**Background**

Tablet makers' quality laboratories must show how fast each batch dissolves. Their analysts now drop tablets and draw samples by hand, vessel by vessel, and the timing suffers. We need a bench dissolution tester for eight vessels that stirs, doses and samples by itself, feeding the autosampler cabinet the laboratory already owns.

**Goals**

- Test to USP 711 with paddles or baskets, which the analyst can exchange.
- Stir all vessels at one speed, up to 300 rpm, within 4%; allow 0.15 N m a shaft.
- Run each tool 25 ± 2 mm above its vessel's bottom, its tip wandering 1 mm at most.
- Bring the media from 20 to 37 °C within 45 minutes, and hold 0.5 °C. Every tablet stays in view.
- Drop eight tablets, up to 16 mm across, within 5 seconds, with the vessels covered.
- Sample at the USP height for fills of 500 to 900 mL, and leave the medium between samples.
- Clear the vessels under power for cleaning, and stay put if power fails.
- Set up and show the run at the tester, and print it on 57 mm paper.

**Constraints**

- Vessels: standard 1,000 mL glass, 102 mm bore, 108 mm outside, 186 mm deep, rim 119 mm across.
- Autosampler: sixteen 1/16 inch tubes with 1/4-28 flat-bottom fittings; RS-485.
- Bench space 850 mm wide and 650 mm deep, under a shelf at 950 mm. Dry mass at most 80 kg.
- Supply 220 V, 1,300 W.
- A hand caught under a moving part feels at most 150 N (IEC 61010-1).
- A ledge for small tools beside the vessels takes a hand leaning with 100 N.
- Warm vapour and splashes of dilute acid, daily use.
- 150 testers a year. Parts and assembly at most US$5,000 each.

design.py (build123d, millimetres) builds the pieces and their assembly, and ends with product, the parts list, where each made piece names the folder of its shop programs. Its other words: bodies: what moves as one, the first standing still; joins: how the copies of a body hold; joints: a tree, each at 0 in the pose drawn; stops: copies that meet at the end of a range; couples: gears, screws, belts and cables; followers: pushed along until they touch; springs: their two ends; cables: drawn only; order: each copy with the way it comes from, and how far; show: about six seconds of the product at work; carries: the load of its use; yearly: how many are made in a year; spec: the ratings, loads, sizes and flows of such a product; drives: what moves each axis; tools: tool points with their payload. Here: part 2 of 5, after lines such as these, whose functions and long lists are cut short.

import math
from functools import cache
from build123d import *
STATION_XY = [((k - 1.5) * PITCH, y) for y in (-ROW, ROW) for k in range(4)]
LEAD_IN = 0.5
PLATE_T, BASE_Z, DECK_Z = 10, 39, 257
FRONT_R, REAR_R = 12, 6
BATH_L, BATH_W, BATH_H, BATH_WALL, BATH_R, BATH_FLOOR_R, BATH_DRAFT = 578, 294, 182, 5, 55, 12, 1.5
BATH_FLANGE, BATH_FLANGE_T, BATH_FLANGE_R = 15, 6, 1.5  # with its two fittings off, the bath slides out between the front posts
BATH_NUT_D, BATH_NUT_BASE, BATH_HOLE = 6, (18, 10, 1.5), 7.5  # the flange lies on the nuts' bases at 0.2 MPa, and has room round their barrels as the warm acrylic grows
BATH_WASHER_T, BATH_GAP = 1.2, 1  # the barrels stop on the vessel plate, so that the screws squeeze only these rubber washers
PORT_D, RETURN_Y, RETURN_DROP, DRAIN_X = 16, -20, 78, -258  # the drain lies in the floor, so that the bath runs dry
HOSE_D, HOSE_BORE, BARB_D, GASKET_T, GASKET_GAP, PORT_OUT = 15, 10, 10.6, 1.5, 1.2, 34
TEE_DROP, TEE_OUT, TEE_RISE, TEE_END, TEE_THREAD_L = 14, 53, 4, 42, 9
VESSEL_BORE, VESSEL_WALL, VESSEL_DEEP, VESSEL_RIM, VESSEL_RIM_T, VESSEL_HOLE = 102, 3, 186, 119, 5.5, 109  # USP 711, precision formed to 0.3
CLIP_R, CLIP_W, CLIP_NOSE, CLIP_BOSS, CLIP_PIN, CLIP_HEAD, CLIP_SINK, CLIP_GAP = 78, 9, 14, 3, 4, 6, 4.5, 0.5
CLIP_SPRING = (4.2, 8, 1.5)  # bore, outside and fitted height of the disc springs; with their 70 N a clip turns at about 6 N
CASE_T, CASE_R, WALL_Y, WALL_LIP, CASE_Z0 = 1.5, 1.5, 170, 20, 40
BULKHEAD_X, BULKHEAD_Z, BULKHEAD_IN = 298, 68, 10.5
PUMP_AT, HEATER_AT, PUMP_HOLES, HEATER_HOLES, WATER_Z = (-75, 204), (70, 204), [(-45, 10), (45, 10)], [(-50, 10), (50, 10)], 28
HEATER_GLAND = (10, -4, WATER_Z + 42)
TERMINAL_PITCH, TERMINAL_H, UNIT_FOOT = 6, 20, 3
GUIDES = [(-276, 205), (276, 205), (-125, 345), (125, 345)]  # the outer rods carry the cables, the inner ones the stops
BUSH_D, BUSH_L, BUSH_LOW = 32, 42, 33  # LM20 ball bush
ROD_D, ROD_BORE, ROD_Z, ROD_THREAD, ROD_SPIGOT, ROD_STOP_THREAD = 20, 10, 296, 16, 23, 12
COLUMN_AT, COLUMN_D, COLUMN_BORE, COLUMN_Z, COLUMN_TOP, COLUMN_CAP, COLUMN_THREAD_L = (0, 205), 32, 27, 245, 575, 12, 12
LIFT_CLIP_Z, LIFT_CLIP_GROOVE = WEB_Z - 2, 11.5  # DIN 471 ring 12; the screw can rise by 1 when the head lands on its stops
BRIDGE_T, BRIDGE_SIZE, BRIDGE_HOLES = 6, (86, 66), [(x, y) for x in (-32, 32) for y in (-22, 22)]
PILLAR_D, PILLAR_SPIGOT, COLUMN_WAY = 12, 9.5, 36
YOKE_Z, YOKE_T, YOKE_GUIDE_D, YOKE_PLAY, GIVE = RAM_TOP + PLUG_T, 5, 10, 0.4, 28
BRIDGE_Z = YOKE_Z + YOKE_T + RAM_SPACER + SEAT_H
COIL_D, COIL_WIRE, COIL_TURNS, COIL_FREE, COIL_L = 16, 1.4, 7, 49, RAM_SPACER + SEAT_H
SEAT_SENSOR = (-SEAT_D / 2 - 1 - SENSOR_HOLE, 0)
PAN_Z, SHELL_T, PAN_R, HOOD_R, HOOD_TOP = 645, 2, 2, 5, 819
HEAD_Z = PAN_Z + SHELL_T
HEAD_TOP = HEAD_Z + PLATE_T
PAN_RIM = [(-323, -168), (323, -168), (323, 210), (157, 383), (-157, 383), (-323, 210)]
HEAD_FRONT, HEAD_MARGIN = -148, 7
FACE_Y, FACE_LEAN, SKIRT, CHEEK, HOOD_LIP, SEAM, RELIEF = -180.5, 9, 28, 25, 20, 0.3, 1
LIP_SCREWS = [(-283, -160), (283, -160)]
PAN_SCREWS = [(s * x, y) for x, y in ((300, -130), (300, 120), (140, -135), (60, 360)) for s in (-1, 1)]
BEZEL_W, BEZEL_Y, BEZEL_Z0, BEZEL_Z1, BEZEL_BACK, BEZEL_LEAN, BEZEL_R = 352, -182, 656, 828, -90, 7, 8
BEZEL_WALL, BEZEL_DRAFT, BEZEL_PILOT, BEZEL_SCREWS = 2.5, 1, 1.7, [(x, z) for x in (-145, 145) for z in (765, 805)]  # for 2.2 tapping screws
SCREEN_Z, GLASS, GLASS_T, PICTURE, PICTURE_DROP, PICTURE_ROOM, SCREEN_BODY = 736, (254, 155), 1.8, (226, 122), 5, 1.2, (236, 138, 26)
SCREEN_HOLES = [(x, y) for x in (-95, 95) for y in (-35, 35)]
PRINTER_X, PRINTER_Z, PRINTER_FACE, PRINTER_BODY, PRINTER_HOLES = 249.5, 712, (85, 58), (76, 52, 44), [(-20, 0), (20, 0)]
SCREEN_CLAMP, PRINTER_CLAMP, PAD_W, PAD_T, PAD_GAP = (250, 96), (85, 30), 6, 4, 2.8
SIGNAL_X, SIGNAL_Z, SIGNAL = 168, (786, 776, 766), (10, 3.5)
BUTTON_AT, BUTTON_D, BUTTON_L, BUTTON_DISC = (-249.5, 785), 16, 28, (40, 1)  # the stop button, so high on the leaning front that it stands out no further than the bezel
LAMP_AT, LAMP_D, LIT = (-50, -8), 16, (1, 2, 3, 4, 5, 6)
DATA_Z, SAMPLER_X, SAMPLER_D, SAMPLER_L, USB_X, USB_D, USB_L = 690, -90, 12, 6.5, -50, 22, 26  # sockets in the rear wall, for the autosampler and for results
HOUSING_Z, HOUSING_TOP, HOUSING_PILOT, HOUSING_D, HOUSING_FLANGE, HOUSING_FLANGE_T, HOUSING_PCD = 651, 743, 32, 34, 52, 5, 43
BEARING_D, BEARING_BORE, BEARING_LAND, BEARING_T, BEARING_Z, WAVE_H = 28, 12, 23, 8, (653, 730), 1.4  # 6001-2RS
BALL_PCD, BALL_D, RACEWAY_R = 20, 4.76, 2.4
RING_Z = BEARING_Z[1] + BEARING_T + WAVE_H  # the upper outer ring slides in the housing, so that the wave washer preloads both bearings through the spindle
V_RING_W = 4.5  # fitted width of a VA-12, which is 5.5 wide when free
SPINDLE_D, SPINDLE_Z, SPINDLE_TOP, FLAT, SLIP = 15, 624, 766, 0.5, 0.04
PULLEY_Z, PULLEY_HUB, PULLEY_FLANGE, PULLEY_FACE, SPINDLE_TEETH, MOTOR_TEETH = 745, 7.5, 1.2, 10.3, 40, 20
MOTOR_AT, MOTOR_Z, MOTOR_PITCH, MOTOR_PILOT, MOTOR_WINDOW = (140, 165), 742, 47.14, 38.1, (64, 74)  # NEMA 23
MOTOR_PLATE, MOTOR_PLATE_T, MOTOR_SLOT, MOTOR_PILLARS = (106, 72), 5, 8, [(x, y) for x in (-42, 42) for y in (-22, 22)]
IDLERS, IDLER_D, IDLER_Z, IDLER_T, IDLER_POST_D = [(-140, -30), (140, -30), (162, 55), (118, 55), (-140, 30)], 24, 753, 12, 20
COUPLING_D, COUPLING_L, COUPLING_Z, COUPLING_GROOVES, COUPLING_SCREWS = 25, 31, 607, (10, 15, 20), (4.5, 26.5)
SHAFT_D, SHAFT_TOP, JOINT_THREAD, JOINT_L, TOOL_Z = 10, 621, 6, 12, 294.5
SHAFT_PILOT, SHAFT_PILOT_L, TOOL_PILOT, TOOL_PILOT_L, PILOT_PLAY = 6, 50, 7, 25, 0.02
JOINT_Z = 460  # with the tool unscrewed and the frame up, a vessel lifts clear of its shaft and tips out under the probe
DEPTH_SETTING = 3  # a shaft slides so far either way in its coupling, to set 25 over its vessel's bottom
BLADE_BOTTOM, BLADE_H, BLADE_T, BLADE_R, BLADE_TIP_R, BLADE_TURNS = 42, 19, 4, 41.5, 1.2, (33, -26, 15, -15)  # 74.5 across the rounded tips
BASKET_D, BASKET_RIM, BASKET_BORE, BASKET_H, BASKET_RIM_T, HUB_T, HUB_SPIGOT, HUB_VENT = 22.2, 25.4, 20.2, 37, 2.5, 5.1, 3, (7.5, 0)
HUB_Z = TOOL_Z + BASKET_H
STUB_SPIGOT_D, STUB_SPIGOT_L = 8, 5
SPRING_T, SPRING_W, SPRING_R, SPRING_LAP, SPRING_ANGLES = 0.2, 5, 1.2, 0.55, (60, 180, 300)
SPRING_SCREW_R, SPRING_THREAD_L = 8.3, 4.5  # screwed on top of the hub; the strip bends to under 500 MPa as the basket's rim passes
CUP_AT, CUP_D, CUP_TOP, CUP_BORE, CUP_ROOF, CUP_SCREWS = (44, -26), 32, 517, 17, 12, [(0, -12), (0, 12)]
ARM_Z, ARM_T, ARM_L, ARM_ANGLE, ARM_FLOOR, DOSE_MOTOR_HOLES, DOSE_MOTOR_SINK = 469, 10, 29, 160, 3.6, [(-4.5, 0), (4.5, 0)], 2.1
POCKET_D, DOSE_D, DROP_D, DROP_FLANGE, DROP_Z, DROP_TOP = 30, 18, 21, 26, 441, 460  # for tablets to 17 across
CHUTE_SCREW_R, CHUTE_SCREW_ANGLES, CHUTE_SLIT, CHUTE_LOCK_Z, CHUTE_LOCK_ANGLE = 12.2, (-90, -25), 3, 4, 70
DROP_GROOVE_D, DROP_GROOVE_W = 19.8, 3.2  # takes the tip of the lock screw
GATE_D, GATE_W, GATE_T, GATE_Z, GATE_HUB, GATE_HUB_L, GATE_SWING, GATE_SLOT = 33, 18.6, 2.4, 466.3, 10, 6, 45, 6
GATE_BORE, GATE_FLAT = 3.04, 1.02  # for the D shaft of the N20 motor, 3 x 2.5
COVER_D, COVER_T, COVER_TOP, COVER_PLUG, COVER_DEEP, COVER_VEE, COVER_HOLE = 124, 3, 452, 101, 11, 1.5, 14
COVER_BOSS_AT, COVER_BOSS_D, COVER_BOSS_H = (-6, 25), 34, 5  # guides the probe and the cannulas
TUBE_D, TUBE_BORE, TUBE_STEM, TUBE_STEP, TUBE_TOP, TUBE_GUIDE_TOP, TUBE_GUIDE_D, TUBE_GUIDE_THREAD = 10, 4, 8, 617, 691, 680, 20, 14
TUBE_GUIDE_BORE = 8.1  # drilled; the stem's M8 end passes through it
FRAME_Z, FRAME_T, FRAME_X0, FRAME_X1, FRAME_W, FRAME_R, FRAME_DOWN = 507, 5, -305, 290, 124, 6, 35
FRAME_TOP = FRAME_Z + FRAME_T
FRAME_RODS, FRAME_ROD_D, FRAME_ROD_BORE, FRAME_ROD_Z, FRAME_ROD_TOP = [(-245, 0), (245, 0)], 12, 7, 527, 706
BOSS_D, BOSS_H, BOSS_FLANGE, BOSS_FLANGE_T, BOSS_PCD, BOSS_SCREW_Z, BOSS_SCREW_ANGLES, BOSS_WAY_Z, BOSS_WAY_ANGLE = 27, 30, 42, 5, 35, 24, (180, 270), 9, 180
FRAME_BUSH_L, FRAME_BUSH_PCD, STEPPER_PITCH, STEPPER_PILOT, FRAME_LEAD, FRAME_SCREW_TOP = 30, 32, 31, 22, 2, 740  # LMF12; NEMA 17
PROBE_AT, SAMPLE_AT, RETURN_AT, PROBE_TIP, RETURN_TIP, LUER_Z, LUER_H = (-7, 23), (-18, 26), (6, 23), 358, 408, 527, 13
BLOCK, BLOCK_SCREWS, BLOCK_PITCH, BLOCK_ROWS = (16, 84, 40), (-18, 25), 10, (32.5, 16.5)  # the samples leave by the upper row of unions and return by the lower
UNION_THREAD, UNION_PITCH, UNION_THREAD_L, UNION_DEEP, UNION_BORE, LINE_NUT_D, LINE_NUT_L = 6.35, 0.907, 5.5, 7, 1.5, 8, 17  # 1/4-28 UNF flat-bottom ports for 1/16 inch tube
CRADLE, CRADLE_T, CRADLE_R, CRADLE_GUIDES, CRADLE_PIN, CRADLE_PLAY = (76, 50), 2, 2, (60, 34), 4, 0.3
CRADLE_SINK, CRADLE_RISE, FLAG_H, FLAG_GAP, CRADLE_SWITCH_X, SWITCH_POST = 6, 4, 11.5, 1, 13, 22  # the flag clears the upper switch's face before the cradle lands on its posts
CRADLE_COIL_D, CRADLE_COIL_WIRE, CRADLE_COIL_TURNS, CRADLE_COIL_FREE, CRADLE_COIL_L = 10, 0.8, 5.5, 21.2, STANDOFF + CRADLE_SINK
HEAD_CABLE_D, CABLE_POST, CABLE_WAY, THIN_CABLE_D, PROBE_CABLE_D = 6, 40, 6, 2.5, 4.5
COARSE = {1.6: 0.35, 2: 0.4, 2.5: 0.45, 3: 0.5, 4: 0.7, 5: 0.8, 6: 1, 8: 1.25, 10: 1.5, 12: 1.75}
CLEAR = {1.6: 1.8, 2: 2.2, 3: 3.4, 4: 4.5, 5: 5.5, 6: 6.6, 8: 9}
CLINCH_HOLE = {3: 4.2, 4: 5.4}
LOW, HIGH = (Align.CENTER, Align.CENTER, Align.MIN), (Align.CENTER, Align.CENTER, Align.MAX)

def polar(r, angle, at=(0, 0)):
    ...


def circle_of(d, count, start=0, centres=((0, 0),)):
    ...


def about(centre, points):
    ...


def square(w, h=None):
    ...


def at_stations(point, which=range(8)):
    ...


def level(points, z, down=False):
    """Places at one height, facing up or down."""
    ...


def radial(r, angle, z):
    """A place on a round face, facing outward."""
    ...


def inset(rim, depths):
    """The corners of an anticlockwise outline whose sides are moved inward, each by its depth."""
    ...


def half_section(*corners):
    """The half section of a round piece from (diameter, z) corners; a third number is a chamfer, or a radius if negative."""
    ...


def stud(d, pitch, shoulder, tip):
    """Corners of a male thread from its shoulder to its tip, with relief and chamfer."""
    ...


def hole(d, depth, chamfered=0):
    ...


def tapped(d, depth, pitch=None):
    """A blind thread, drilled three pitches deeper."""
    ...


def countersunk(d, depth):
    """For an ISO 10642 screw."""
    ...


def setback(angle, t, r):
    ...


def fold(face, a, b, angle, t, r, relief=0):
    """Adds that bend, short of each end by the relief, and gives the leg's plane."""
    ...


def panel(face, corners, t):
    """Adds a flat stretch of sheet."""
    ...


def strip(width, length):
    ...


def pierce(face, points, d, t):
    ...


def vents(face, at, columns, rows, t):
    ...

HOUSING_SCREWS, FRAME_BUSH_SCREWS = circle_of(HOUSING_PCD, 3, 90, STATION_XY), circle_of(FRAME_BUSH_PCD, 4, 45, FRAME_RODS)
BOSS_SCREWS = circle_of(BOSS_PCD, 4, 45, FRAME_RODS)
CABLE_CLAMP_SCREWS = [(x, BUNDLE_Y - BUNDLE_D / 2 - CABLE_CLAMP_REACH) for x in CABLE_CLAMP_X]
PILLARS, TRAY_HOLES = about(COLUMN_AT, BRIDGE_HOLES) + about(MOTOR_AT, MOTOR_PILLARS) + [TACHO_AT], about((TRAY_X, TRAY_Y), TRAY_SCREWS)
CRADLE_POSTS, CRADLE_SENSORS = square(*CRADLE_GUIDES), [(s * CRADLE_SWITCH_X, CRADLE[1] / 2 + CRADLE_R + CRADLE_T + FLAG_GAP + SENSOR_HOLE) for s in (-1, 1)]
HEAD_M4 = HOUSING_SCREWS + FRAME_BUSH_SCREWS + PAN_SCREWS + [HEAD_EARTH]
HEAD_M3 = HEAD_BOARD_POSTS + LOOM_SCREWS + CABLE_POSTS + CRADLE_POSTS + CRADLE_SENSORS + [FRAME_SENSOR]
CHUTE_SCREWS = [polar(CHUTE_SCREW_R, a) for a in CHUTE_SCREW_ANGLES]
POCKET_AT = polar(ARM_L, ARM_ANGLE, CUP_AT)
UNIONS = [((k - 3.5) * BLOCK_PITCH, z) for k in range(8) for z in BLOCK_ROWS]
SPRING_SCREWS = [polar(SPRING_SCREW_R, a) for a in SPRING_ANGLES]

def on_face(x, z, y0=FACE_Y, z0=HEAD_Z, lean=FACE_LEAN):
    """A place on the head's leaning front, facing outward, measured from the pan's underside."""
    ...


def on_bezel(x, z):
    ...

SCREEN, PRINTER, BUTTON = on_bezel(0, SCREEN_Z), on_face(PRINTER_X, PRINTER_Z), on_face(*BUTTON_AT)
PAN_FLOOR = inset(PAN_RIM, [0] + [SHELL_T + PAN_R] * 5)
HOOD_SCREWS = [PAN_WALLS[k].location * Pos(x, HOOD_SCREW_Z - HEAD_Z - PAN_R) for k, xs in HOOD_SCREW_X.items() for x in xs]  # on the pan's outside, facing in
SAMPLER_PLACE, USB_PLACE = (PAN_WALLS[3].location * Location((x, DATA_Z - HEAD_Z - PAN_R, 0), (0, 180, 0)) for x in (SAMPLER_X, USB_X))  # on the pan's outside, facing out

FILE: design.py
def cross_plate(t, middle, corners):
    with BuildPart() as plate:
        with BuildSketch():
            RectangleRounded(*BRIDGE_SIZE, 8)
            with Locations(middle[0]):
                Circle(middle[1] / 2, mode=Mode.SUBTRACT)
            with Locations(*BRIDGE_HOLES):
                Circle(corners / 2, mode=Mode.SUBTRACT)
        extrude(amount=t)
    return plate.part


def make_bridge():
    return cross_plate(BRIDGE_T, (SEAT_SENSOR, 3), CLEAR[6])


def make_yoke():
    """Slides on the bridge's pillars, which keep the ram from turning."""
    return cross_plate(YOKE_T, ((0, 0), CLEAR[8]), YOKE_GUIDE_D + YOKE_PLAY)


def make_relief_spring():
    return make_ring(COIL_D - 2 * COIL_WIRE, COIL_D, COIL_L)


def pillar(*head, thread=6):
    """head: the corners of its upper end, from the top down."""
    top = head[0][1]
    with BuildPart() as body:
        revolve(half_section((0, top), *head, (PILLAR_D, 0, 0.3), *stud(8, COARSE[8], 0, -PILLAR_SPIGOT), (0, -PILLAR_SPIGOT)), Axis.Z)
        with Locations((0, 0, top)):
            tapped(thread, 2 * thread + 2)
    return body.part


def make_bridge_pillar():
    shoulder = YOKE_Z - GIVE - HEAD_TOP
    return pillar((YOKE_GUIDE_D, BRIDGE_Z - HEAD_TOP, 0.5), (YOKE_GUIDE_D, shoulder), (PILLAR_D, shoulder))


# ================================================================ head


def head_outline():
    with BuildSketch() as plan:
        Polygon(*inset(PAN_RIM, [HEAD_FRONT - PAN_RIM[0][1]] + [HEAD_MARGIN] * 5), align=None)
        fillet(plan.vertices(), REAR_R)
    return plan.sketch


def make_head_plate():
    with BuildPart() as plate:
        extrude(head_outline(), PLATE_T, dir=(0, 0, 1))
        for points, d in ((STATION_XY, HOUSING_PILOT), (GUIDES, ROD_THREAD), ([COLUMN_AT], COLUMN_WAY)):
            with Locations(*level(points, PLATE_T)):
                hole(d, PLATE_T, LEAD_IN)
        for points, d in ((HEAD_M4, 4), (HEAD_M3, 3), (PILLARS, 8), (at_stations(CUP_AT), TUBE_GUIDE_THREAD), (at_stations(LAMP_AT, LIT), LAMP_D), (FRAME_RODS + [(0, 0)], FRAME_ROD_D + 1)):
            with Locations(*level(points, PLATE_T)):
                hole(d, PLATE_T)
        with Locations(*level(IDLERS, 0, True)):
            countersunk(8, PLATE_T)
        with BuildSketch():
            with Locations(MOTOR_AT):
                RectangleRounded(*MOTOR_WINDOW, 6)
        extrude(amount=PLATE_T, mode=Mode.SUBTRACT)
    return plate.part


def corner_fill(rim, k, r):
    """How far a wall reaches past its bend to close on the next wall at corner k."""
    a, b, c = (Vector(rim[(k + i) % len(rim)]) for i in (-1, 0, 1))
    return r * math.tan(math.radians((b - a).get_angle(c - b) / 2)) - SEAM / 2


def make_head_pan():
    """The corner seams are left unwelded"""
    high, lean = HOOD_TOP - SHELL_T - HOOD_R - HEAD_Z - PAN_R, math.tan(math.radians(FACE_LEAN))
    with BuildPart() as pan:
        panel(Plane.XY, PAN_FLOOR, SHELL_T)
        for k in range(1, 6):
            a, b = PAN_FLOOR[k], PAN_FLOOR[(k + 1) % 6]
            wall, half = fold(Plane.XY, a, b, 90, SHELL_T, PAN_R, RELIEF), math.dist(a, b) / 2
            start = [(half, 0), (half - high * lean, high)] if k == 1 else [(half + corner_fill(PAN_RIM, k, PAN_R), y) for y in (0, high)]
            end = [(high * lean - half, high), (-half, 0)] if k == 5 else [(-half - corner_fill(PAN_RIM, k + 1, PAN_R), y) for y in (high, 0)]
            panel(wall, start + end, SHELL_T)
            if k in (2, 3, 4):
                vents(wall, (0, 70), 10, 1, SHELL_T)
        for points, d in ((STATION_XY, 20), (at_stations(CUP_AT), TUBE_GUIDE_THREAD + 1), (at_stations(LAMP_AT, LIT), LAMP_D + 1), (GUIDES, ROD_D + 1), ([COLUMN_AT], COLUMN_WAY), (FRAME_RODS, FRAME_ROD_D + 2),
                          (FRAME_BUSH_SCREWS + PAN_SCREWS, CLEAR[4]), (LIP_SCREWS, CLEAR[3]), ([(0, 0)], 10)):
            pierce(Plane.XY, points, d, SHELL_T)
        with Locations(*[p * Pos(0, 0, SHELL_T) for p in HOOD_SCREWS]):
            hole(CLINCH_HOLE[3], SHELL_T)
        for place, d in ((SAMPLER_PLACE, SAMPLER_D), (USB_PLACE, USB_D)):
            with Locations(place):
                hole(d + 0.3, SHELL_T)
    return pan.part


HOOD_ROOF = Plane((0, 0, HOOD_TOP - PAN_Z), (-1, 0, 0), (0, 0, -1))


def make_hood():
    """The corners are left unwelded"""
    t, r, lean = SHELL_T, HOOD_R, math.radians(FACE_LEAN)
    brow = FACE_Y + (HOOD_TOP - HEAD_Z) * math.tan(lean)
    rim = inset(PAN_RIM, [brow - PAN_RIM[0][1]] + [-t] * 5)
    roof = inset(rim, [setback(90 - FACE_LEAN, t, r)] + [t + r] * 5)
    face_l = (HOOD_TOP - HEAD_Z) / math.cos(lean) - setback(90 - FACE_LEAN, t, r) - setback(90 + FACE_LEAN, t, r)
    skirt, cheek, x = SKIRT - t - r, CHEEK - t - r, roof[1][0]
    mitre = math.tan(math.radians(45 - FACE_LEAN / 2))
    with BuildPart() as hood:
        panel(HOOD_ROOF, roof, t)
        for k in range(1, 6):
            a, b = roof[k], roof[(k + 1) % 6]
            leg, half = fold(HOOD_ROOF, a, b, 90, t, r, RELIEF), math.dist(a, b) / 2
            start = [(half, 0), (half - SEAM - skirt * mitre, skirt)] if k == 1 else [(half + corner_fill(rim, k, r), y) for y in (0, skirt)]
            end = [(SEAM + skirt * mitre - half, skirt), (-half, 0)] if k == 5 else [(-half - corner_fill(rim, k + 1, r), y) for y in (skirt, 0)]
            panel(leg, start + end, t)
        face = fold(HOOD_ROOF, roof[0], roof[1], 90 - FACE_LEAN, t, r, RELIEF)
        panel(face, strip(2 * x, face_l), t)
        for s in (1, -1):  # the cheeks meet the skirts in a mitre, and reach down to the top of the pan's floor
            leg = fold(face, *[(s * x, 0), (s * x, face_l)][::s], 90, t, r, RELIEF)
            top, foot = face_l / 2, -face_l / 2 - t - r
            panel(leg, [(s * u, v) for u, v in ((top, 0), (top - SEAM - cheek * mitre, cheek), (foot + cheek * math.tan(lean), cheek), (foot, 0))], t)
        panel(fold(face, (x, face_l), (-x, face_l), 90 + FACE_LEAN, t, r, RELIEF), strip(2 * x, HOOD_LIP), t)
        for place, (w, h) in ((on_face(0, SCREEN_Z - 1), (SCREEN_BODY[0] + 2, SCREEN_BODY[1] + 4)), (PRINTER, (PRINTER_BODY[0] + 1, PRINTER_BODY[1] + 1)), (on_face(SIGNAL_X, SIGNAL_Z[1] - 1), (13, 28))):
            with Locations(place):
                Box(w, h, t, align=HIGH, mode=Mode.SUBTRACT)
        with Locations(*[on_face(*at) for at in BEZEL_SCREWS]):
            hole(2.5, t)
        with Locations(BUTTON):
            hole(BUTTON_D + 0.3, t)
        with Locations(*HOOD_SCREWS):
            hole(CLEAR[3], t)
        with Locations(*level(LIP_SCREWS, 2 * t)):
            hole(CLINCH_HOLE[3], t)
    return hood.part


def side_of(place):
    return place.position.Y, place.position.Z


def drafted(width, height, less, mode):
    """A prism square to the screen, that narrows toward the viewer, or widens if less is negative; it has those sizes at the glass."""
    grow = 2 * 120 * math.tan(math.radians(BEZEL_DRAFT))
    with BuildSketch(Plane(SCREEN).offset(-120)) as section:
        Rectangle(width + less * grow, height + less * grow)
    extrude(section.sketch, 130, taper=less * BEZEL_DRAFT, mode=mode)


def bezel_body(wall):
    """The room between the hood and the bezel's outside, or with a wall its inside."""
    shift, top = wall / math.cos(math.radians(BEZEL_LEAN)), BEZEL_Z1 - wall
    foot, brow = (side_of(on_face(0, z, BEZEL_Y + shift, BEZEL_Z0, BEZEL_LEAN)) for z in (BEZEL_Z0 + 8 * wall, top))
    with BuildPart() as body:
        with BuildSketch(Plane.YZ) as side:
            Polygon(foot, side_of(on_face(0, BEZEL_Z0 + 8 * wall - 1)), side_of(on_face(0, HOOD_TOP)), (BEZEL_BACK, HOOD_TOP - PAN_Z), (BEZEL_BACK, top - PAN_Z), brow, align=None)
            for corner, r in ((brow, BEZEL_R - wall), (side_of(on_face(0, HOOD_TOP)), HOOD_R)):
                fillet(side.vertices().sort_by_distance((*corner, 0))[0], r)
        extrude(amount=BEZEL_W, both=True)
        drafted(BEZEL_W - 2 * wall, 400, 1, Mode.INTERSECT)
    return body.part


def bezel_hollow():
    """Cored out from behind, but for a rim round the screen and the screws' bosses"""
    with BuildPart() as hollow:
        add(bezel_body(BEZEL_WALL))
        drafted(SCREEN_BODY[0] + 7, SCREEN_BODY[1] + 7, -1, Mode.SUBTRACT)
        for at in BEZEL_SCREWS:
            with Locations(Location(on_face(*at).position, SCREEN.orientation) * Pos(0, 0, -1)):
                Cone(2.3, 2.7, 10, align=LOW, mode=Mode.SUBTRACT)
    return hollow.part


def bezel_moulding():
    with BuildPart() as bezel:
        add(bezel_body(0))
        add(bezel_hollow(), mode=Mode.SUBTRACT)
        with BuildSketch(Plane(SCREEN)):
            RectangleRounded(GLASS[0] + 0.6, GLASS[1] + 0.6, 2.3)
        extrude(amount=-GLASS_T, mode=Mode.SUBTRACT)
        drafted(SCREEN_BODY[0] + 1.5, SCREEN_BODY[1] + 1.5, -1, Mode.SUBTRACT)
        with Locations(*[on_bezel(SIGNAL_X, z) for z in SIGNAL_Z]):
            Box(SIGNAL[0] + 0.2, SIGNAL[1] + 0.2, 12, align=HIGH, mode=Mode.SUBTRACT)
    return bezel.part


def make_bezel():
    with BuildPart() as bezel:
        add(bezel_moulding())
        with Locations(*[on_face(*at) * Rot(180, 0, 0) for at in BEZEL_SCREWS]):
            hole(BEZEL_PILOT, 5.2)
    return bezel.part


def panel_clamp(width, high, reach, slant, holes):
    """A strap behind a panel unit, whose legs squeeze sponge strips on the inside of the hood"""
    x, back = width / 2 - CASE_T - CASE_R, CASE_T + CASE_R
    with BuildPart() as clamp:
        panel(Plane.XY, [(-x, -high / 2), (x, -high / 2), (x, high / 2), (-x, high / 2)], CASE_T)
        for s in (1, -1):
            leg = fold(Plane.XY, (s * x, -s * high / 2), (s * x, s * high / 2), 90, CASE_T, CASE_R)
            panel(leg, [(-high / 2, 0), (high / 2, 0), (high / 2, reach - back + s * slant * high / 2), (-high / 2, reach - back - s * slant * high / 2)], CASE_T)
        pierce(Plane.XY, holes, CLEAR[3], CASE_T)
    return clamp.part


SCREEN_BACK, PRINTER_BACK = GLASS_T + SCREEN_BODY[2] + CASE_T, PRINTER_BODY[2] + CASE_T


def make_screen_clamp():
    wedge = math.radians(FACE_LEAN - BEZEL_LEAN)
    hood_inside = (Plane(on_face(0, SCREEN_Z)).to_local_coords(SCREEN.position).Z + SHELL_T + PAD_GAP) / math.cos(wedge)
    return panel_clamp(*SCREEN_CLAMP, SCREEN_BACK - hood_inside, math.tan(wedge), SCREEN_HOLES)


def make_printer_clamp():
    return panel_clamp(*PRINTER_CLAMP, PRINTER_BACK - SHELL_T - PAD_GAP, 0, PRINTER_HOLES)


# ================================================================ spindles, belt drive and tools


def make_spindle_housing():
    z, top, d = -HOUSING_Z, HOUSING_TOP - HOUSING_Z, HOUSING_PILOT - SLIP
    seat, flange, groove = BEARING_Z[0] + z, HEAD_TOP + z, RING_Z + z  # groove for a DIN 472 ring 28
    with BuildPart() as housing:
        revolve(half_section((14, 0), (d, 0, 0.5), (d, flange), (HOUSING_FLANGE, flange, 0.3), (HOUSING_FLANGE, flange + HOUSING_FLANGE_T, 0.5), (HOUSING_D, flange + HOUSING_FLANGE_T), (HOUSING_D, top, 0.5), (BEARING_D, top, 0.5),
                             (BEARING_D, groove + 1.3), (29.4, groove + 1.3), (29.4, groove), (BEARING_D, groove), (BEARING_D, seat), (BEARING_LAND, seat), (BEARING_LAND, seat - 0.5), (14, seat - 0.5)), Axis.Z)
        with Locations(*level(circle_of(HOUSING_PCD, 3, 90), flange + HOUSING_FLANGE_T)):
            hole(CLEAR[4], HOUSING_FLANGE_T)
    return housing.part


SPINDLE_FLATS = [COUPLING_Z + COUPLING_SCREWS[1] - SPINDLE_Z, PULLEY_Z + PULLEY_HUB / 2 - SPINDLE_Z]
SPINDLE_SOCKET, SHAFT_SOCKET = SHAFT_TOP + SHAFT_PILOT_L + DEPTH_SETTING + 2 - SPINDLE_Z, TOOL_PILOT_L + 1
SHAFT_FLAT, SHAFT_FLAT_L, FLAT_L = COUPLING_Z + COUPLING_SCREWS[0] - JOINT_Z, 4 + 2 * DEPTH_SETTING, 6


def flat_for_screw(z, length):
    with Locations((SHAFT_D / 2 - FLAT, 0, z)):
        Box(SHAFT_D, SHAFT_D, length, align=(Align.MIN, Align.CENTER, Align.CENTER), mode=Mode.SUBTRACT)


def make_spindle():
    z, end, top = -SPINDLE_Z, SHAFT_D - SLIP, SPINDLE_TOP - SPINDLE_Z
    low, high, nose = BEARING_Z[0] + BEARING_T + z, BEARING_Z[1] + z, COUPLING_Z + COUPLING_L + z
    with BuildPart() as spindle:
        revolve(half_section((0, 0), (end, 0, 0.5), (end, nose), (BEARING_BORE, nose, 0.3), (BEARING_BORE, low), (SPINDLE_D, low), (SPINDLE_D, high), (BEARING_BORE, high), (BEARING_BORE, PULLEY_Z + z, 0.3), (end, PULLEY_Z + z),
                             (end, top, 0.5), (0, top)), Axis.Z)
        for at in SPINDLE_FLATS:
            flat_for_screw(at, FLAT_L)
        with Locations(*level([(0, 0)], 0, True)):
            hole(SHAFT_PILOT, SPINDLE_SOCKET, 0.4)
            hole(SHAFT_PILOT - 0.2, SPINDLE_SOCKET + 1)
    return spindle.part


def make_idler_stud():
    """Stands against 210 N of belt pull at its top."""
    seat, top = IDLER_Z - HEAD_TOP, IDLER_Z - HEAD_TOP + IDLER_T - 0.3
    with BuildPart() as body:
        revolve(half_section((0, top), (8 - SLIP, top, 0.3), (8 - SLIP, seat), (12, seat, 0.3), (12, seat - 1), (IDLER_POST_D, seat - 1, 0.5), (IDLER_POST_D, 0, 0.3), (0, 0)), Axis.Z)
        with Locations((0, 0, top)):
            tapped(5, 12)
        with Locations(*level([(0, 0)], 0, True)):
            tapped(8, 18)
    return body.part


def make_motor_pillar():
    return pillar((PILLAR_D, MOTOR_Z - HEAD_TOP, 0.5))


def make_tacho_pillar():
    return pillar((PILLAR_D, PULLEY_Z - HEAD_TOP, 0.5), thread=3)


def make_motor_plate():
    with BuildPart() as plate:
        with BuildSketch():
            RectangleRounded(*MOTOR_PLATE, 6)
            Circle(MOTOR_PILOT / 2 + 0.2, mode=Mode.SUBTRACT)
            with Locations(*square(MOTOR_PITCH)):
                Circle(2.5, mode=Mode.SUBTRACT)
            with Locations(*MOTOR_PILLARS):
                SlotCenterToCenter(MOTOR_SLOT, CLEAR[6], rotation=90, mode=Mode.SUBTRACT)  # to tension the belt
        extrude(amount=MOTOR_PLATE_T)
    return plate.part


def make_coupling():
    grooves = [corner for z in COUPLING_GROOVES for corner in ((COUPLING_D, z), (COUPLING_D - 4, z), (COUPLING_D - 4, z + 1), (COUPLING_D, z + 1))]
    with BuildPart() as coupling:
        revolve(half_section((SHAFT_D, 0, 0.5), (COUPLING_D, 0, 0.5), *grooves, (COUPLING_D, COUPLING_L, 0.5), (SHAFT_D, COUPLING_L, 0.5)), Axis.Z)
        with Locations(*[radial(COUPLING_D / 2, a, z) for z in COUPLING_SCREWS for a in (0, 90)]):
            hole(4, COUPLING_D / 2 - 3)
    return coupling.part


def make_shaft():
    top, end, d = SHAFT_TOP - JOINT_Z, COUPLING_Z - JOINT_Z - DEPTH_SETTING - 1, SHAFT_PILOT - PILOT_PLAY
    with BuildPart() as shaft:
        revolve(half_section((0, 0), (SHAFT_D, 0, 0.2), (SHAFT_D, end), (SHAFT_D - SLIP, end), (SHAFT_D - SLIP, top, 0.5), (d, top), (d, top + SHAFT_PILOT_L, 0.5), (0, top + SHAFT_PILOT_L)), Axis.Z)
        flat_for_screw(SHAFT_FLAT, SHAFT_FLAT_L)
        with Locations(*level([(0, 0)], 0, True)):
            hole(TOOL_PILOT, SHAFT_SOCKET, 0.3)  # the tools interchange here
            hole(TOOL_PILOT - 0.2, SHAFT_SOCKET + 1)
            tapped(JOINT_THREAD, TOOL_PILOT_L + JOINT_L + 3)
    return shaft.part

def tool_end(shoulder):
    """The corners of a tool's upper end: shoulder, pilot and thread."""
    d, neck = TOOL_PILOT - PILOT_PLAY, shoulder + TOOL_PILOT_L
    return [(SHAFT_D, shoulder, 0.2), (d, shoulder), (d, neck, (d - JOINT_THREAD) / 2), *stud(JOINT_THREAD, 1, neck, neck + JOINT_L), (0, neck + JOINT_L)]


def make_paddle_stub():
    top = JOINT_Z - TOOL_Z
    with BuildPart() as stub:
        revolve(half_section((0, 0), (SHAFT_D, 0, 0.3), *tool_end(top)), Axis.Z)
        Box(SHAFT_D, BLADE_T + 0.1, BLADE_H, align=LOW, mode=Mode.SUBTRACT)
    return stub.part


def make_paddle_blade():
    with BuildPart() as blade:
        with BuildSketch() as plan:
            with Locations((0, math.sqrt(BLADE_R ** 2 - (BLADE_BOTTOM / 2) ** 2))):
                Circle(BLADE_R)
            Rectangle(2 * BLADE_R, BLADE_H, align=(Align.CENTER, Align.MIN), mode=Mode.INTERSECT)
            fillet(plan.vertices().group_by(Axis.Y)[-1], BLADE_TIP_R)
        extrude(amount=BLADE_T, dir=(0, 0, 1))
    return blade.part


def make_basket_stub():
    top, d = JOINT_Z - HUB_Z - HUB_T, STUB_SPIGOT_D - SLIP
    with BuildPart() as stub:
        revolve(half_section((0, -STUB_SPIGOT_L), (d, -STUB_SPIGOT_L, 0.5), (d, 0), (SHAFT_D, 0), *tool_end(top)), Axis.Z)
    return stub.part


def make_basket_hub():
    d = BASKET_BORE - 0.1
    with BuildPart() as hub:
        revolve(half_section((0, -HUB_SPIGOT), (d, -HUB_SPIGOT, 0.5), (d, 0), (BASKET_RIM, 0), (BASKET_RIM, HUB_T, SPRING_R), (0, HUB_T)), Axis.Z)
        with Locations((0, 0, HUB_T)):
            hole(STUB_SPIGOT_D, STUB_SPIGOT_L + 1, 0.3)
        with Locations((*HUB_VENT, HUB_T)):
            hole(2, HUB_T + HUB_SPIGOT)
        with Locations(*level(SPRING_SCREWS, HUB_T)):
            tapped(2, SPRING_THREAD_L)
    return hub.part


def make_basket_spring():
    """Hangs over the hub's edge with +y downward and -z toward the axis; its knee snaps under the basket's rim and presses it up against the hub."""
    t, w, r, knee = SPRING_T, SPRING_W, SPRING_R, HUB_T + BASKET_RIM_T - SPRING_LAP
    reach = BASKET_RIM / 2 - r - SPRING_SCREW_R
    with BuildPart() as spring:
        panel(Plane.XY, [(-w / 2, r), (w / 2, r), (w / 2, knee), (-w / 2, knee)], t)
        tab = fold(Plane.XY, (-w / 2, r), (w / 2, r), -90, t, r)
        panel(tab, strip(w, reach + w / 2), t)
        leg = fold(Plane.XY, (w / 2, knee), (-w / 2, knee), -30, t, r)
        panel(leg, strip(w, 0.3), t)
        panel(fold(leg, (w / 2, 0.3), (-w / 2, 0.3), 60, t, r), strip(w, 2), t)
        pierce(tab, [(0, reach)], CLEAR[2], t)
    return spring.part


# ================================================================ dosing units


def make_tube_guide():
    top, low = TUBE_GUIDE_TOP - HEAD_TOP, PAN_Z - HEAD_TOP
    with BuildPart() as guide:
        revolve(half_section((TUBE_GUIDE_BORE, top, 0.3), (TUBE_GUIDE_D, top, 0.5), (TUBE_GUIDE_D, 0), *stud(TUBE_GUIDE_THREAD, 1, 0, low), (TUBE_GUIDE_BORE, low, 0.3)), Axis.Z)
    return guide.part


def make_dosing_tube():
    """Carries the motor's leads, and slides in its guide when the cover lands on the vessel."""
    step, top = TUBE_STEP - CUP_TOP, TUBE_TOP - CUP_TOP
    with BuildPart() as tube:
        revolve(half_section((TUBE_BORE, -CUP_ROOF), (TUBE_D, -CUP_ROOF, 0.7), (TUBE_D, step, 0.2), (TUBE_STEM, step), (TUBE_STEM, top, 0.8), (TUBE_BORE, top)), Axis.Z)
    return tube.part


def make_dosing_cup():
    top = CUP_TOP - ARM_Z - ARM_T
    with BuildPart() as cup:
        revolve(half_section((CUP_BORE, 0, 0.5), (CUP_D, 0), (CUP_D, top, 0.5), (TUBE_D, top), (TUBE_D, top - CUP_ROOF), (CUP_BORE, top - CUP_ROOF)), Axis.Z)
        with Locations(*level(CUP_SCREWS, 0, True)):
            tapped(3, 10)
    return cup.part


def arm_outline():
    with BuildSketch() as plan:
        Circle(CUP_D / 2)
        with Locations((ARM_L, 0)):
            Circle(POCKET_D / 2)
        fillet([v for v in plan.vertices() if abs(v.Y) > 1], 3.5)
    return plan.sketch


def make_dosing_arm():
    """The cup's floor and the pocket in which the dose waits."""
    with BuildPart() as arm:
        extrude(arm_outline(), ARM_T)
        with Locations((0, 0, ARM_T)):
            hole(CUP_BORE, ARM_T - ARM_FLOOR, LEAD_IN)
            hole(4.2, ARM_T)
        with Locations((ARM_L, 0, ARM_T)):
            hole(DOSE_D, ARM_T, LEAD_IN)
        with Locations(*level(CUP_SCREWS + about((ARM_L, 0), CHUTE_SCREWS), ARM_T)):
            hole(CLEAR[3], ARM_T)
        with Locations(*level(DOSE_MOTOR_HOLES, 0, True)):
            hole(CLEAR[1.6], ARM_FLOOR)
            hole(3.3, DOSE_MOTOR_SINK)
    return arm.part


def chute_land():
    """What stands up beside the gate to carry the arm."""
    with BuildSketch() as land:
        Circle(POCKET_D / 2)
        with Locations((-4, 0)):
            Rectangle(POCKET_D, POCKET_D, align=(Align.MIN, Align.MAX), mode=Mode.INTERSECT)
        with Locations((-POCKET_D / 2, 0)):
            SlotCenterToCenter(POCKET_D, GATE_W + 0.4, mode=Mode.SUBTRACT)
    return land.sketch


CHUTE_H = ARM_Z - COVER_TOP


def make_chute():
    with BuildPart() as chute:
        Cylinder(POCKET_D / 2, CHUTE_H - CHUTE_SLIT, align=LOW)
        extrude(chute_land(), CHUTE_H)
        with Locations((0, 0, CHUTE_H)):
            hole(DOSE_D, CHUTE_H)
        with Locations(*level([(0, 0)], 0, True)):
            hole(DROP_D, DROP_TOP - COVER_TOP + 0.5, LEAD_IN)
        with Locations(*level(CHUTE_SCREWS, CHUTE_H)):
            tapped(3, 7)
        with Locations(radial(POCKET_D / 2, CHUTE_LOCK_ANGLE, CHUTE_LOCK_Z)):
            hole(3, 6.5)
    return chute.part


def gate_outline():
    with BuildSketch() as plan:
        Circle(GATE_D / 2)
        with Locations((ARM_L / 2, 0)):
            SlotCenterToCenter(ARM_L, GATE_W)
        fillet([v for v in plan.vertices() if abs(math.hypot(v.X, v.Y) - GATE_D / 2) < 0.01 and abs(v.Y) > 1], 3.5)
    return plan.sketch


def gate_slots():
    """The heads of the cup's screws, 5.5 across, stand in them and stop the gate shut and open."""
    r = CUP_SCREWS[1][1]
    play = math.degrees((GATE_SLOT - 5.5) / 2 / r)
    with BuildSketch() as slots:
        for at in (90, 270):
            SlotArc(Edge.make_circle(r, start_angle=at - GATE_SWING + play, end_angle=at - play), GATE_SLOT)
    return slots.sketch


def gate_bore():
    with BuildSketch() as bore:
        Circle(GATE_BORE / 2)
        with Locations((0, GATE_FLAT)):
            Rectangle(GATE_BORE, GATE_BORE, align=(Align.CENTER, Align.MIN), mode=Mode.SUBTRACT)
    return bore.sketch


def make_gate():
    """The flat of its bore takes the torque; the set screw only keeps it at its height."""
    with BuildPart() as gate:
        extrude(gate_outline(), GATE_T)
        extrude(gate_slots(), GATE_T, dir=(0, 0, 1), mode=Mode.SUBTRACT)
        Cylinder(GATE_HUB / 2, GATE_HUB_L, align=HIGH)
        extrude(gate_bore(), GATE_HUB_L, both=True, mode=Mode.SUBTRACT)
        with Locations((0, 0, GATE_T)):
            hole(2 * GATE_FLAT, 1, 0.8)
        with Locations(radial(GATE_HUB / 2, 90, -2.2)):
            hole(2.5, GATE_HUB / 2)
    return gate.part


def make_drop_tube():
    """Passes up through the cover into the chute, where one screw holds both."""
    top, d = DROP_TOP - DROP_Z, DROP_D - 0.1
    low, high = (COVER_TOP + CHUTE_LOCK_Z + side * DROP_GROOVE_W / 2 - DROP_Z for side in (-1, 1))
    with BuildPart() as tube:
        revolve(half_section((DOSE_D, 0), (DROP_FLANGE, 0, 0.3), (DROP_FLANGE, 2), (d, 2), (d, low), (DROP_GROOVE_D, low), (DROP_GROOVE_D, high), (d, high), (d, top, 0.4), (DOSE_D, top, 0.3)), Axis.Z)
    return tube.part


COVER_WAYS = [(PROBE_AT, 9), (SAMPLE_AT, 4), (RETURN_AT, 6)]  # the short return cannula leaves its hole when the frame is up
COVER_SEAT = COVER_TOP - DROP_Z - 2


def make_cover():
    """Its underside is a shallow vee, so that condensate runs back into the vessel."""
    with BuildPart() as cover:
        revolve(half_section((COVER_HOLE, 0, 0.5), (COVER_D, 0, 0.5), (COVER_D, -COVER_T), (COVER_PLUG, -COVER_T), (COVER_PLUG - 4, -COVER_DEEP), (COVER_HOLE, -COVER_DEEP - COVER_VEE)), Axis.Z)
        with Locations(COVER_BOSS_AT):
            Cylinder(COVER_BOSS_D / 2, COVER_BOSS_H, align=LOW)
        for point, d in COVER_WAYS + [(POCKET_AT, DROP_D)]:
            with Locations((*point, COVER_BOSS_H)):
                hole(d, COVER_BOSS_H + COVER_DEEP + COVER_VEE)
        with Locations((*POCKET_AT, -COVER_SEAT)):
            hole(DROP_FLANGE + 1, COVER_DEEP)
    return cover.part


# ================================================================ probe frame


def frame_outline():
    with BuildSketch() as plan:
        with Locations(((FRAME_X0 + FRAME_X1) / 2, 0)):
            RectangleRounded(FRAME_X1 - FRAME_X0, FRAME_W, FRAME_R)
    return plan.sketch


def make_frame_plate():
    with BuildPart() as plate:
        extrude(frame_outline(), FRAME_T)
        for points, d in ((at_stations(PROBE_AT), 6), (at_stations(SAMPLE_AT) + at_stations(RETURN_AT), 4), (BOSS_SCREWS + CABLE_CLAMP_SCREWS, 3), ([(0, 0)], CLEAR[5])):
            with Locations(*level(points, FRAME_T)):
                hole(d, FRAME_T)
        with Locations(*[Location((FRAME_X1, y, FRAME_T / 2), (0, 90, 0)) for y in BLOCK_SCREWS]):
            tapped(2.5, 7)
    return plate.part


def make_frame_boss():
    seat = FRAME_ROD_Z - FRAME_TOP
    with BuildPart() as boss:
        revolve(half_section((10, 0), (BOSS_FLANGE, 0), (BOSS_FLANGE, BOSS_FLANGE_T, 0.5), (BOSS_D, BOSS_FLANGE_T), (BOSS_D, 18), (BOSS_D - 2, 18), (BOSS_D - 2, 19), (BOSS_D, 19), (BOSS_D, BOSS_H, 0.5),
                             (FRAME_ROD_D + SLIP, BOSS_H, 0.5), (FRAME_ROD_D + SLIP, seat), (10, seat)), Axis.Z)
        with Locations(*level(circle_of(BOSS_PCD, 4, 45), BOSS_FLANGE_T)):
            hole(CLEAR[3], BOSS_FLANGE_T)
        with Locations(*[radial(BOSS_D / 2, a, BOSS_SCREW_Z) for a in BOSS_SCREW_ANGLES]):
            hole(5, BOSS_D / 2 - 4)
        with Locations(radial(BOSS_D / 2, BOSS_WAY_ANGLE, BOSS_WAY_Z)):
            hole(CABLE_WAY, BOSS_D / 2 - 2)  # the probes' leads enter the rod here
    return boss.part


def make_frame_rod():
    top = FRAME_ROD_TOP - FRAME_ROD_Z
    with BuildPart() as rod:
        revolve(half_section((FRAME_ROD_BORE, 0), (FRAME_ROD_D, 0, 0.5), (FRAME_ROD_D, top, 0.8), (FRAME_ROD_BORE, top)), Axis.Z)
    return rod.part


def make_junction_block():
    """Lies with +z along the frame and +y upward; each union joins a line from a cannula to one that goes to the autosampler."""
    with BuildPart() as block:
        Box(BLOCK[1], BLOCK[2], BLOCK[0], align=(Align.CENTER, Align.MIN, Align.MIN))
        for points, d in (([(y, FRAME_T / 2) for y in BLOCK_SCREWS], 2.7), (UNIONS, UNION_BORE)):
            with Locations(*level(points, BLOCK[0])):
                hole(d, BLOCK[0])
        with Locations(*level(UNIONS, BLOCK[0]), *level(UNIONS, 0, True)):
            hole(UNION_THREAD, UNION_THREAD_L)
            hole(round(UNION_THREAD - UNION_PITCH, 1), UNION_DEEP)
    return block.part


def make_cradle():
    """Carries the frame's motor; the flag at its rear stands before two switches"""
    t, r, x, y = CRADLE_T, CRADLE_R, CRADLE[0] / 2, CRADLE[1] / 2
    with BuildPart() as cradle:
        panel(Plane.XY, [(-x, -y), (x, -y), (x, y), (-x, y)], t)
        panel(fold(Plane.XY, (x, y), (-x, y), 90, t, r), strip(CRADLE[0], FLAG_H - t - r), t)
        for points, d in ((CRADLE_POSTS, CRADLE_PIN + CRADLE_PLAY), (square(STEPPER_PITCH), CLEAR[3]), ([(0, 0)], STEPPER_PILOT + 0.3)):
            pierce(Plane.XY, points, d, t)
    return cradle.part


def make_cradle_spring():
    return make_ring(CRADLE_COIL_D - 2 * CRADLE_COIL_WIRE, CRADLE_COIL_D, CRADLE_COIL_L)


# ================================================================ standard parts


def key_socket(across, top, deep):
    with BuildSketch(Plane.XY.offset(top)) as socket:
        RegularPolygon(across / 2, 6, major_radius=False)
    extrude(socket.sketch, -deep, mode=Mode.SUBTRACT)


def hexagon(across, z, high):
    with BuildSketch(Plane.XY.offset(z)) as plan:
        RegularPolygon(across / 2, 6, major_radius=False)
    extrude(plan.sketch, high)


@cache
def make_screw(standard, d, length):
    """ISO 4762 cap, 7380 button, 10642 countersunk, 7045 pan head, 4026 set screw, or a pan-head tapping screw."""
    cap, (pan, pan_h) = {1.6: 3, 2.5: 4.5, 3: 5.5, 4: 7, 5: 8.5, 8: 13}.get(d, 1.6 * d), {2: (4, 1.6), 2.2: (4, 1.6)}.get(d, (5.6, 2.4))
    head, top = {"ISO4762": ([(d, 0), (cap, 0), (cap, d, 0.1 * d)], d), "ISO7380": ([(d, 0), (1.9 * d, 0), (1.9 * d, 0.1 * d), (1.6 * d, 0.35 * d), (d, 0.55 * d)], 0.55 * d), "ISO10642": ([(d, -0.62 * d), (2.24 * d, 0)], 0),
                 "ISO4026": ([(d, 0)], 0)}.get(standard, ([(d, 0), (pan, 0), (pan, 0.45 * pan_h), (0.6 * pan, pan_h)], pan_h))
    with BuildPart() as screw:
        revolve(half_section((0, -length), (d, -length, 0.12 * d), *head, (0, top)), Axis.Z)
        if standard in ("ISO7045", "TAPPING"):
            with Locations((0, 0, top)):
                for turn in (0, 90):
                    Box(0.9 * d, 0.2 * d, 0.55 * top, rotation=(0, 0, turn), align=HIGH, mode=Mode.SUBTRACT)
        else:
            key_socket({"ISO4762": 0.8, "ISO4026": 0.5}.get(standard, 0.62) * d, top, 0.4 * d)
    return screw.part


def make_nut(d, across, high, collar=0):
    with BuildPart() as nut:
        hexagon(across, 0, high)
        if collar:
            Cylinder(across / 2 - 0.5, collar, align=LOW)
        Cylinder(d / 2, high + collar, align=LOW, mode=Mode.SUBTRACT)
    return nut.part


def make_ring(bore, outside, high):
    """Washers, gaskets, spacers and plain bushes."""
    with BuildPart() as ring:
        Cylinder(outside / 2, high, align=LOW)
        Cylinder(bore / 2, high, align=LOW, mode=Mode.SUBTRACT)
    return ring.part


def turned(*corners):
    with BuildPart() as body:
        revolve(half_section(*corners), Axis.Z)
    return body.part


def make_clinch_nut(d):
    outside, high = {3: (6.3, 1.5), 4: (7.9, 2)}[d]
    return turned((d, -0.9), (CLINCH_HOLE[d], -0.9), (CLINCH_HOLE[d], 0), (outside, 0), (outside, high), (d, high))


def make_bath_nut():
    """Its base lies along the bath's wall, which keeps it from turning."""
    high = BATH_FLANGE_T + BATH_GAP
    with BuildPart() as nut:
        with BuildSketch():
            RectangleRounded(*BATH_NUT_BASE[:2], 3)
        extrude(amount=-BATH_NUT_BASE[2])
        Cylinder(BATH_NUT_D / 2, high, align=LOW)
        with Locations((0, 0, high)):
            hole(4, high + BATH_NUT_BASE[2])
    return nut.part


def make_disc_springs():
    """Three nested pairs, set face to face."""
    bore, outside, high = CLIP_SPRING
    step, pair = high / 3, 0.4
    return turned((bore, 0), (outside, step - pair), (outside, step + pair), (bore + 0.4, 2 * step), (outside, high - pair), (outside, high), (bore, 2 * step + pair), (bore, 2 * step - pair), (outside - 0.4, step), (bore, pair))


def make_standoff(high):
    with BuildPart() as standoff:
        hexagon(5.5, 0, high)
        Cylinder(1.5, 6, align=HIGH)
        with Locations((0, 0, high)):
            hole(3, 7)
    return standoff.part


def make_bore_circlip(groove):
    with BuildPart() as ring:
        with BuildSketch():
            Circle(groove / 2)
            with Locations((0, -0.5)):
                Circle(groove / 2 - 2.6, mode=Mode.SUBTRACT)
            Rectangle(6, groove, align=(Align.CENTER, Align.MAX), mode=Mode.SUBTRACT)
        extrude(amount=1.2)
    return ring.part


def make_shaft_circlip():
    inner = LIFT_CLIP_GROOVE / 2
    with BuildPart() as ring:
        with BuildSketch():
            with Locations((0, 0.4)):
                Circle(inner + 1.4)
            Rectangle(10, inner + 3.3, align=(Align.CENTER, Align.MAX))  # lugs
            Circle(inner + 3.3, mode=Mode.INTERSECT)
            Circle(inner, mode=Mode.SUBTRACT)
            Rectangle(3.3, 2 * inner, align=(Align.CENTER, Align.MAX), mode=Mode.SUBTRACT)
            with Locations((-3.3, -6.5), (3.3, -6.5)):
                Circle(0.85, mode=Mode.SUBTRACT)  # for the pliers
        extrude(amount=1)
    return ring.part


def make_wave_washer(bore, outside, t, high):
    def wave(radius):
        rise = (high - t) / 2
        return Edge.make_spline([(*polar(radius, a), rise + rise * math.cos(math.radians(3 * a))) for a in range(0, 360, 10)], periodic=True)

    with BuildPart() as washer:
        extrude(Face.make_surface_from_curves(wave(bore / 2), wave(outside / 2)), amount=t, dir=(0, 0, 1))
    return washer.part


def make_bearing_inner():
    with BuildPart() as ring:
        add(make_ring(BEARING_BORE, 17.1, BEARING_T))
        with Locations((0, 0, BEARING_T / 2)):
            Torus(BALL_PCD / 2, RACEWAY_R, mode=Mode.SUBTRACT)
    return ring.part


def make_bearing_outer():
    with BuildPart() as ring:
        revolve(half_section((17.2, 0.3), (BEARING_LAND, 0.3), (BEARING_LAND, 0), (BEARING_D, 0, 0.3), (BEARING_D, BEARING_T, 0.3), (BEARING_LAND, BEARING_T), (BEARING_LAND, BEARING_T - 0.3), (17.2, BEARING_T - 0.3)), Axis.Z)
        with Locations((0, 0, BEARING_T / 2)):
            Torus(BALL_PCD / 2, BALL_D / 2)
    return ring.part


def make_v_ring():
    return turned((11.2, -V_RING_W), (16, -V_RING_W), (17, -2.5), (14.5, -2), (18.6, -0.4), (18, 0.25), (11.2, -2))


def make_ball_bush():
    return turned((ROD_D + 0.04, 0), (BUSH_D, 0, 0.6), (BUSH_D, BUSH_L, 0.6), (ROD_D + 0.04, BUSH_L))


def make_flanged_bush():
    with BuildPart() as bush:
        revolve(half_section((FRAME_ROD_D + 0.012, 0), (42, 0), (42, 6, 0.4), (21, 6), (21, FRAME_BUSH_L, 0.4), (FRAME_ROD_D + 0.012, FRAME_BUSH_L)), Axis.Z)
        with Locations(*level(circle_of(FRAME_BUSH_PCD, 4, 45), 6)):
            hole(4.5, 6)
            hole(7.5, 4)
    return bush.part


def make_shaft_collar():
    with BuildPart() as collar:
        revolve(half_section((FRAME_ROD_D + SLIP, 0), (22, 0, 0.5), (22, 12, 0.5), (FRAME_ROD_D + SLIP, 12)), Axis.Z)
        with Locations(radial(11, -90, 6)):
            hole(6, 8)
    return collar.part


def make_foot():
    with BuildPart() as foot:
        revolve(half_section((0, 3), (40, 3), (40, 10), (17, 21), (8, 21), (8, 58, 0.8), (0, 58)), Axis.Z)
        hexagon(12, 21, 7)
    return foot.part


def make_foot_pad():
    return turned((0, 0), (39, 0, -1.5), (39, 3), (0, 3))


def make_shoulder_screw(d, top, thread_l):
    with BuildPart() as screw:
        revolve(half_section((0, -thread_l), (3, -thread_l, 0.3), (3, 0), (d, 0), (d, top), (CLIP_HEAD, top), (CLIP_HEAD, top + 2.8, 0.3), (0, top + 2.8)), Axis.Z)
        key_socket(2, top + 2.8, 1.8)
    return screw.part


# ================================================================ bought units: water


def make_vessel():
    r, centre = VESSEL_BORE / 2, VESSEL_RIM_T - VESSEL_DEEP + VESSEL_BORE / 2
    with BuildPart() as vessel:
        with BuildSketch(Plane.XZ):
            with BuildLine():
                Polyline((r, centre), (r, VESSEL_RIM_T), (VESSEL_RIM / 2, VESSEL_RIM_T), (VESSEL_RIM / 2, 0), (r + VESSEL_WALL, 0), (r + VESSEL_WALL, centre))
                CenterArc((0, centre), r + VESSEL_WALL, 0, -90)
                Line((0, centre - r - VESSEL_WALL), (0, centre - r))
                CenterArc((0, centre), r, -90, 90)
            make_face()
        revolve(axis=Axis.Z)
    return vessel.part


def pipe(place, *corners, mode=Mode.ADD):
    """A round branch of a fitting, along z of its place."""
    add(turned((0, corners[0][1]), *corners, (0, corners[-1][1])).moved(place), mode=mode)


def barb(start):
    return [(BARB_D, start), (BARB_D, start + 16, 0.6)]


ALONG_X, ALONG_Y = Rot(0, 90, 0), Rot(-90, 0, 0)


def make_return_port():
    """Through the bath's wall along z; the hose leaves to the rear."""
    with BuildPart() as port:
        pipe(Pos(), (PORT_D, -18), (PORT_D, GASKET_GAP), (24, GASKET_GAP), (24, 6), (14, 6), (14, PORT_OUT + 7, 2))
        pipe(Pos(0, 0, PORT_OUT) * ALONG_Y, (13, 0), (13, 12), *barb(12))
        pipe(Pos(), (8, -18), (8, PORT_OUT + 4), mode=Mode.SUBTRACT)
        pipe(Pos(0, 0, PORT_OUT) * ALONG_Y, (7.5, 0), (7.5, 28), mode=Mode.SUBTRACT)
    return port.part


def make_drain_tee():
    """Under the bath's floor along z, then out along x to a run that joins the pump's hose and the drain's."""
    arm, riser = Pos(0, 0, TEE_DROP) * ALONG_X, Pos(TEE_OUT, 0, 0)
    run = riser * Pos(0, 0, -TEE_RISE)
    with BuildPart() as tee:
        pipe(Pos(), (24, GASKET_GAP), (24, 6), (21, 6), (21, TEE_DROP + 7, 2))
        pipe(arm, (13, 0), (13, TEE_OUT))
        pipe(riser, (14, -TEE_RISE), (14, TEE_DROP + 8, 2))
        for way in (run * ALONG_Y, run * Rot(90, 0, 0)):
            pipe(way, (17, 0), (17, 8), (27, 8, 2), (27, TEE_END - 16, 5), *barb(TEE_END - 16))
        pipe(Pos(), (PORT_D, 0), (PORT_D, TEE_THREAD_L + 1), (11, TEE_THREAD_L + 1), (11, TEE_DROP + 4.5), mode=Mode.SUBTRACT)
        pipe(arm, (7.5, 0), (7.5, TEE_OUT), mode=Mode.SUBTRACT)
        pipe(riser, (8, -TEE_RISE - 4.5), (8, TEE_DROP + 4.5), mode=Mode.SUBTRACT)
        pipe(run * ALONG_Y, (7.5, -TEE_END), (7.5, TEE_END), mode=Mode.SUBTRACT)
    return tee.part


def make_drain_screw():
    """Holds the tee from inside the bath; the slots for its key let the last water in."""
    with BuildPart() as screw:
        revolve(half_section((11, -BATH_WALL - 2), (24, -BATH_WALL - 2, 0.8), (24, -BATH_WALL), (PORT_D, -BATH_WALL), (PORT_D, TEE_THREAD_L, 0.8), (11, TEE_THREAD_L)), Axis.Z)
        with Locations((0, 0, -BATH_WALL - 0.5)):
            Box(24, 3, 2, align=HIGH, mode=Mode.SUBTRACT)
    return screw.part


DRAIN_BARB = 24


def make_hose(start, heading, end, arriving, *corners):
    """Lies where it is fitted, straight over the barb at each end."""
    start, heading, end, arriving = Vector(start), Vector(heading), Vector(end), Vector(arriving)
    with BuildPart() as hose:
        with BuildLine():
            if corners:
                FilletPolyline(start, *corners, end, radius=3 * HOSE_D)
            else:
                Line(start, start + 17 * heading)
                Spline(start + 17 * heading, end - 17 * arriving, tangents=(heading, arriving))
                Line(end - 17 * arriving, end)
        with BuildSketch(Plane(start, z_dir=heading)):
            Circle(HOSE_D / 2)
            Circle(HOSE_BORE / 2, mode=Mode.SUBTRACT)
        sweep()
    return hose.part


def make_drain_coupling():
    """Quick coupling with its valve shut; the mouth is at z = 0."""
    with BuildPart() as coupling:
        revolve(half_section((23, 0), (32, 0, 1.5), (32, 16, 2), (19, 16), (19, DRAIN_BARB), *barb(DRAIN_BARB), (7.5, DRAIN_BARB + 16), (7.5, 15), (0, 15), (0, 7), (6, 7), (6, 13), (17, 13), (17, 6), (23, 6)), Axis.Z)
        with Locations((0, -17, 8)):
            Box(18, 7, 12)  # thumb latch
    return coupling.part


def make_bulkhead():
    """Through the case wall along z; inside, the hose leaves along +x."""
    elbow = Pos(0, 0, -BULKHEAD_IN) * ALONG_X
    with BuildPart() as fitting:
        pipe(Pos(), (14, -BULKHEAD_IN - 6.8, 3), (14, -2.5), (22, -2.5), (22, 0), (PORT_D, 0), (PORT_D, 12), *barb(12))
        pipe(elbow, (13, 0), (13, 14), *barb(14))
        pipe(Pos(), (8, -BULKHEAD_IN - 4), (8, 28), mode=Mode.SUBTRACT)
        pipe(elbow, (7.5, 0), (7.5, 30), mode=Mode.SUBTRACT)
    return fitting.part


def saddle(length, holes):
    """The foot of the pump or the heater."""
    with Locations((0, 3, 0)):
        Box(length, 28, UNIT_FOOT, align=LOW)
    Box(30, 20, WATER_Z - 12, align=LOW)
    with Locations(*level(holes, UNIT_FOOT)):
        hole(CLEAR[4], UNIT_FOOT)


def make_pump():
    axis, outlet = Pos(0, 0, WATER_Z) * Rot(0, -90, 0), Pos(-26, 0, WATER_Z)
    with BuildPart() as pump:
        saddle(104, PUMP_HOLES)
        pipe(axis, (34, -36, 2), (34, 14), (38, 14), (38, 38, 2), *barb(38))
        pipe(outlet, (13, 0), (13, 22), *barb(22))
        pipe(axis, (26, 18), (26, 34), (7.5, 34), (7.5, 54), mode=Mode.SUBTRACT)
        pipe(outlet, (7.5, 0), (7.5, 38), mode=Mode.SUBTRACT)
    return pump.part


def make_heater():
    axis, inlet = Pos(0, -4, WATER_Z) * ALONG_X, Pos(-62, -4, WATER_Z)
    with BuildPart() as heater:
        saddle(114, HEATER_HOLES)
        pipe(axis, (20, -80, 1), (20, 70, 1), *barb(70))
        pipe(axis, (36, -40, 2), (36, 40, 2))
        pipe(inlet, (13, 0), (13, 22), *barb(22))
        with Locations((*HEATER_GLAND[:2], WATER_Z + 14)):
            Box(40, 24, 18, align=LOW)  # sealed box for terminals, cut-out and flow switch
        with Locations(HEATER_GLAND):
            Cylinder(7, 10, align=HIGH)
        pipe(axis, (14, -72), (14, 66), (7.5, 66), (7.5, 86), mode=Mode.SUBTRACT)
        pipe(inlet, (7.5, 0), (7.5, 38), mode=Mode.SUBTRACT)
    return heater.part


def make_bath_probe():
    return turned((0, -117), (4, -117, 1), (4, -PLATE_T), (6, -PLATE_T), (6, 0), (8, 0), (8, 4), (5, 4), (5, 23, 1), (0, 23))


def make_probe():
    tip = PROBE_TIP - FRAME_Z
    return turned((0, tip), (5, tip, 1.5), (5, -9), (8, -6), (8, 0), (6, 0), (6, FRAME_T + 3, 0.5), (0, FRAME_T + 3))


def make_cannula(tip):
    top = LUER_Z - FRAME_TOP
    return turned((1, tip - FRAME_TOP), (2, tip - FRAME_TOP), (2, -FRAME_T), (4, -FRAME_T), (4, 0), (5, 0), (5, top), (4, top), (4, top + 5), (1, top + 5))
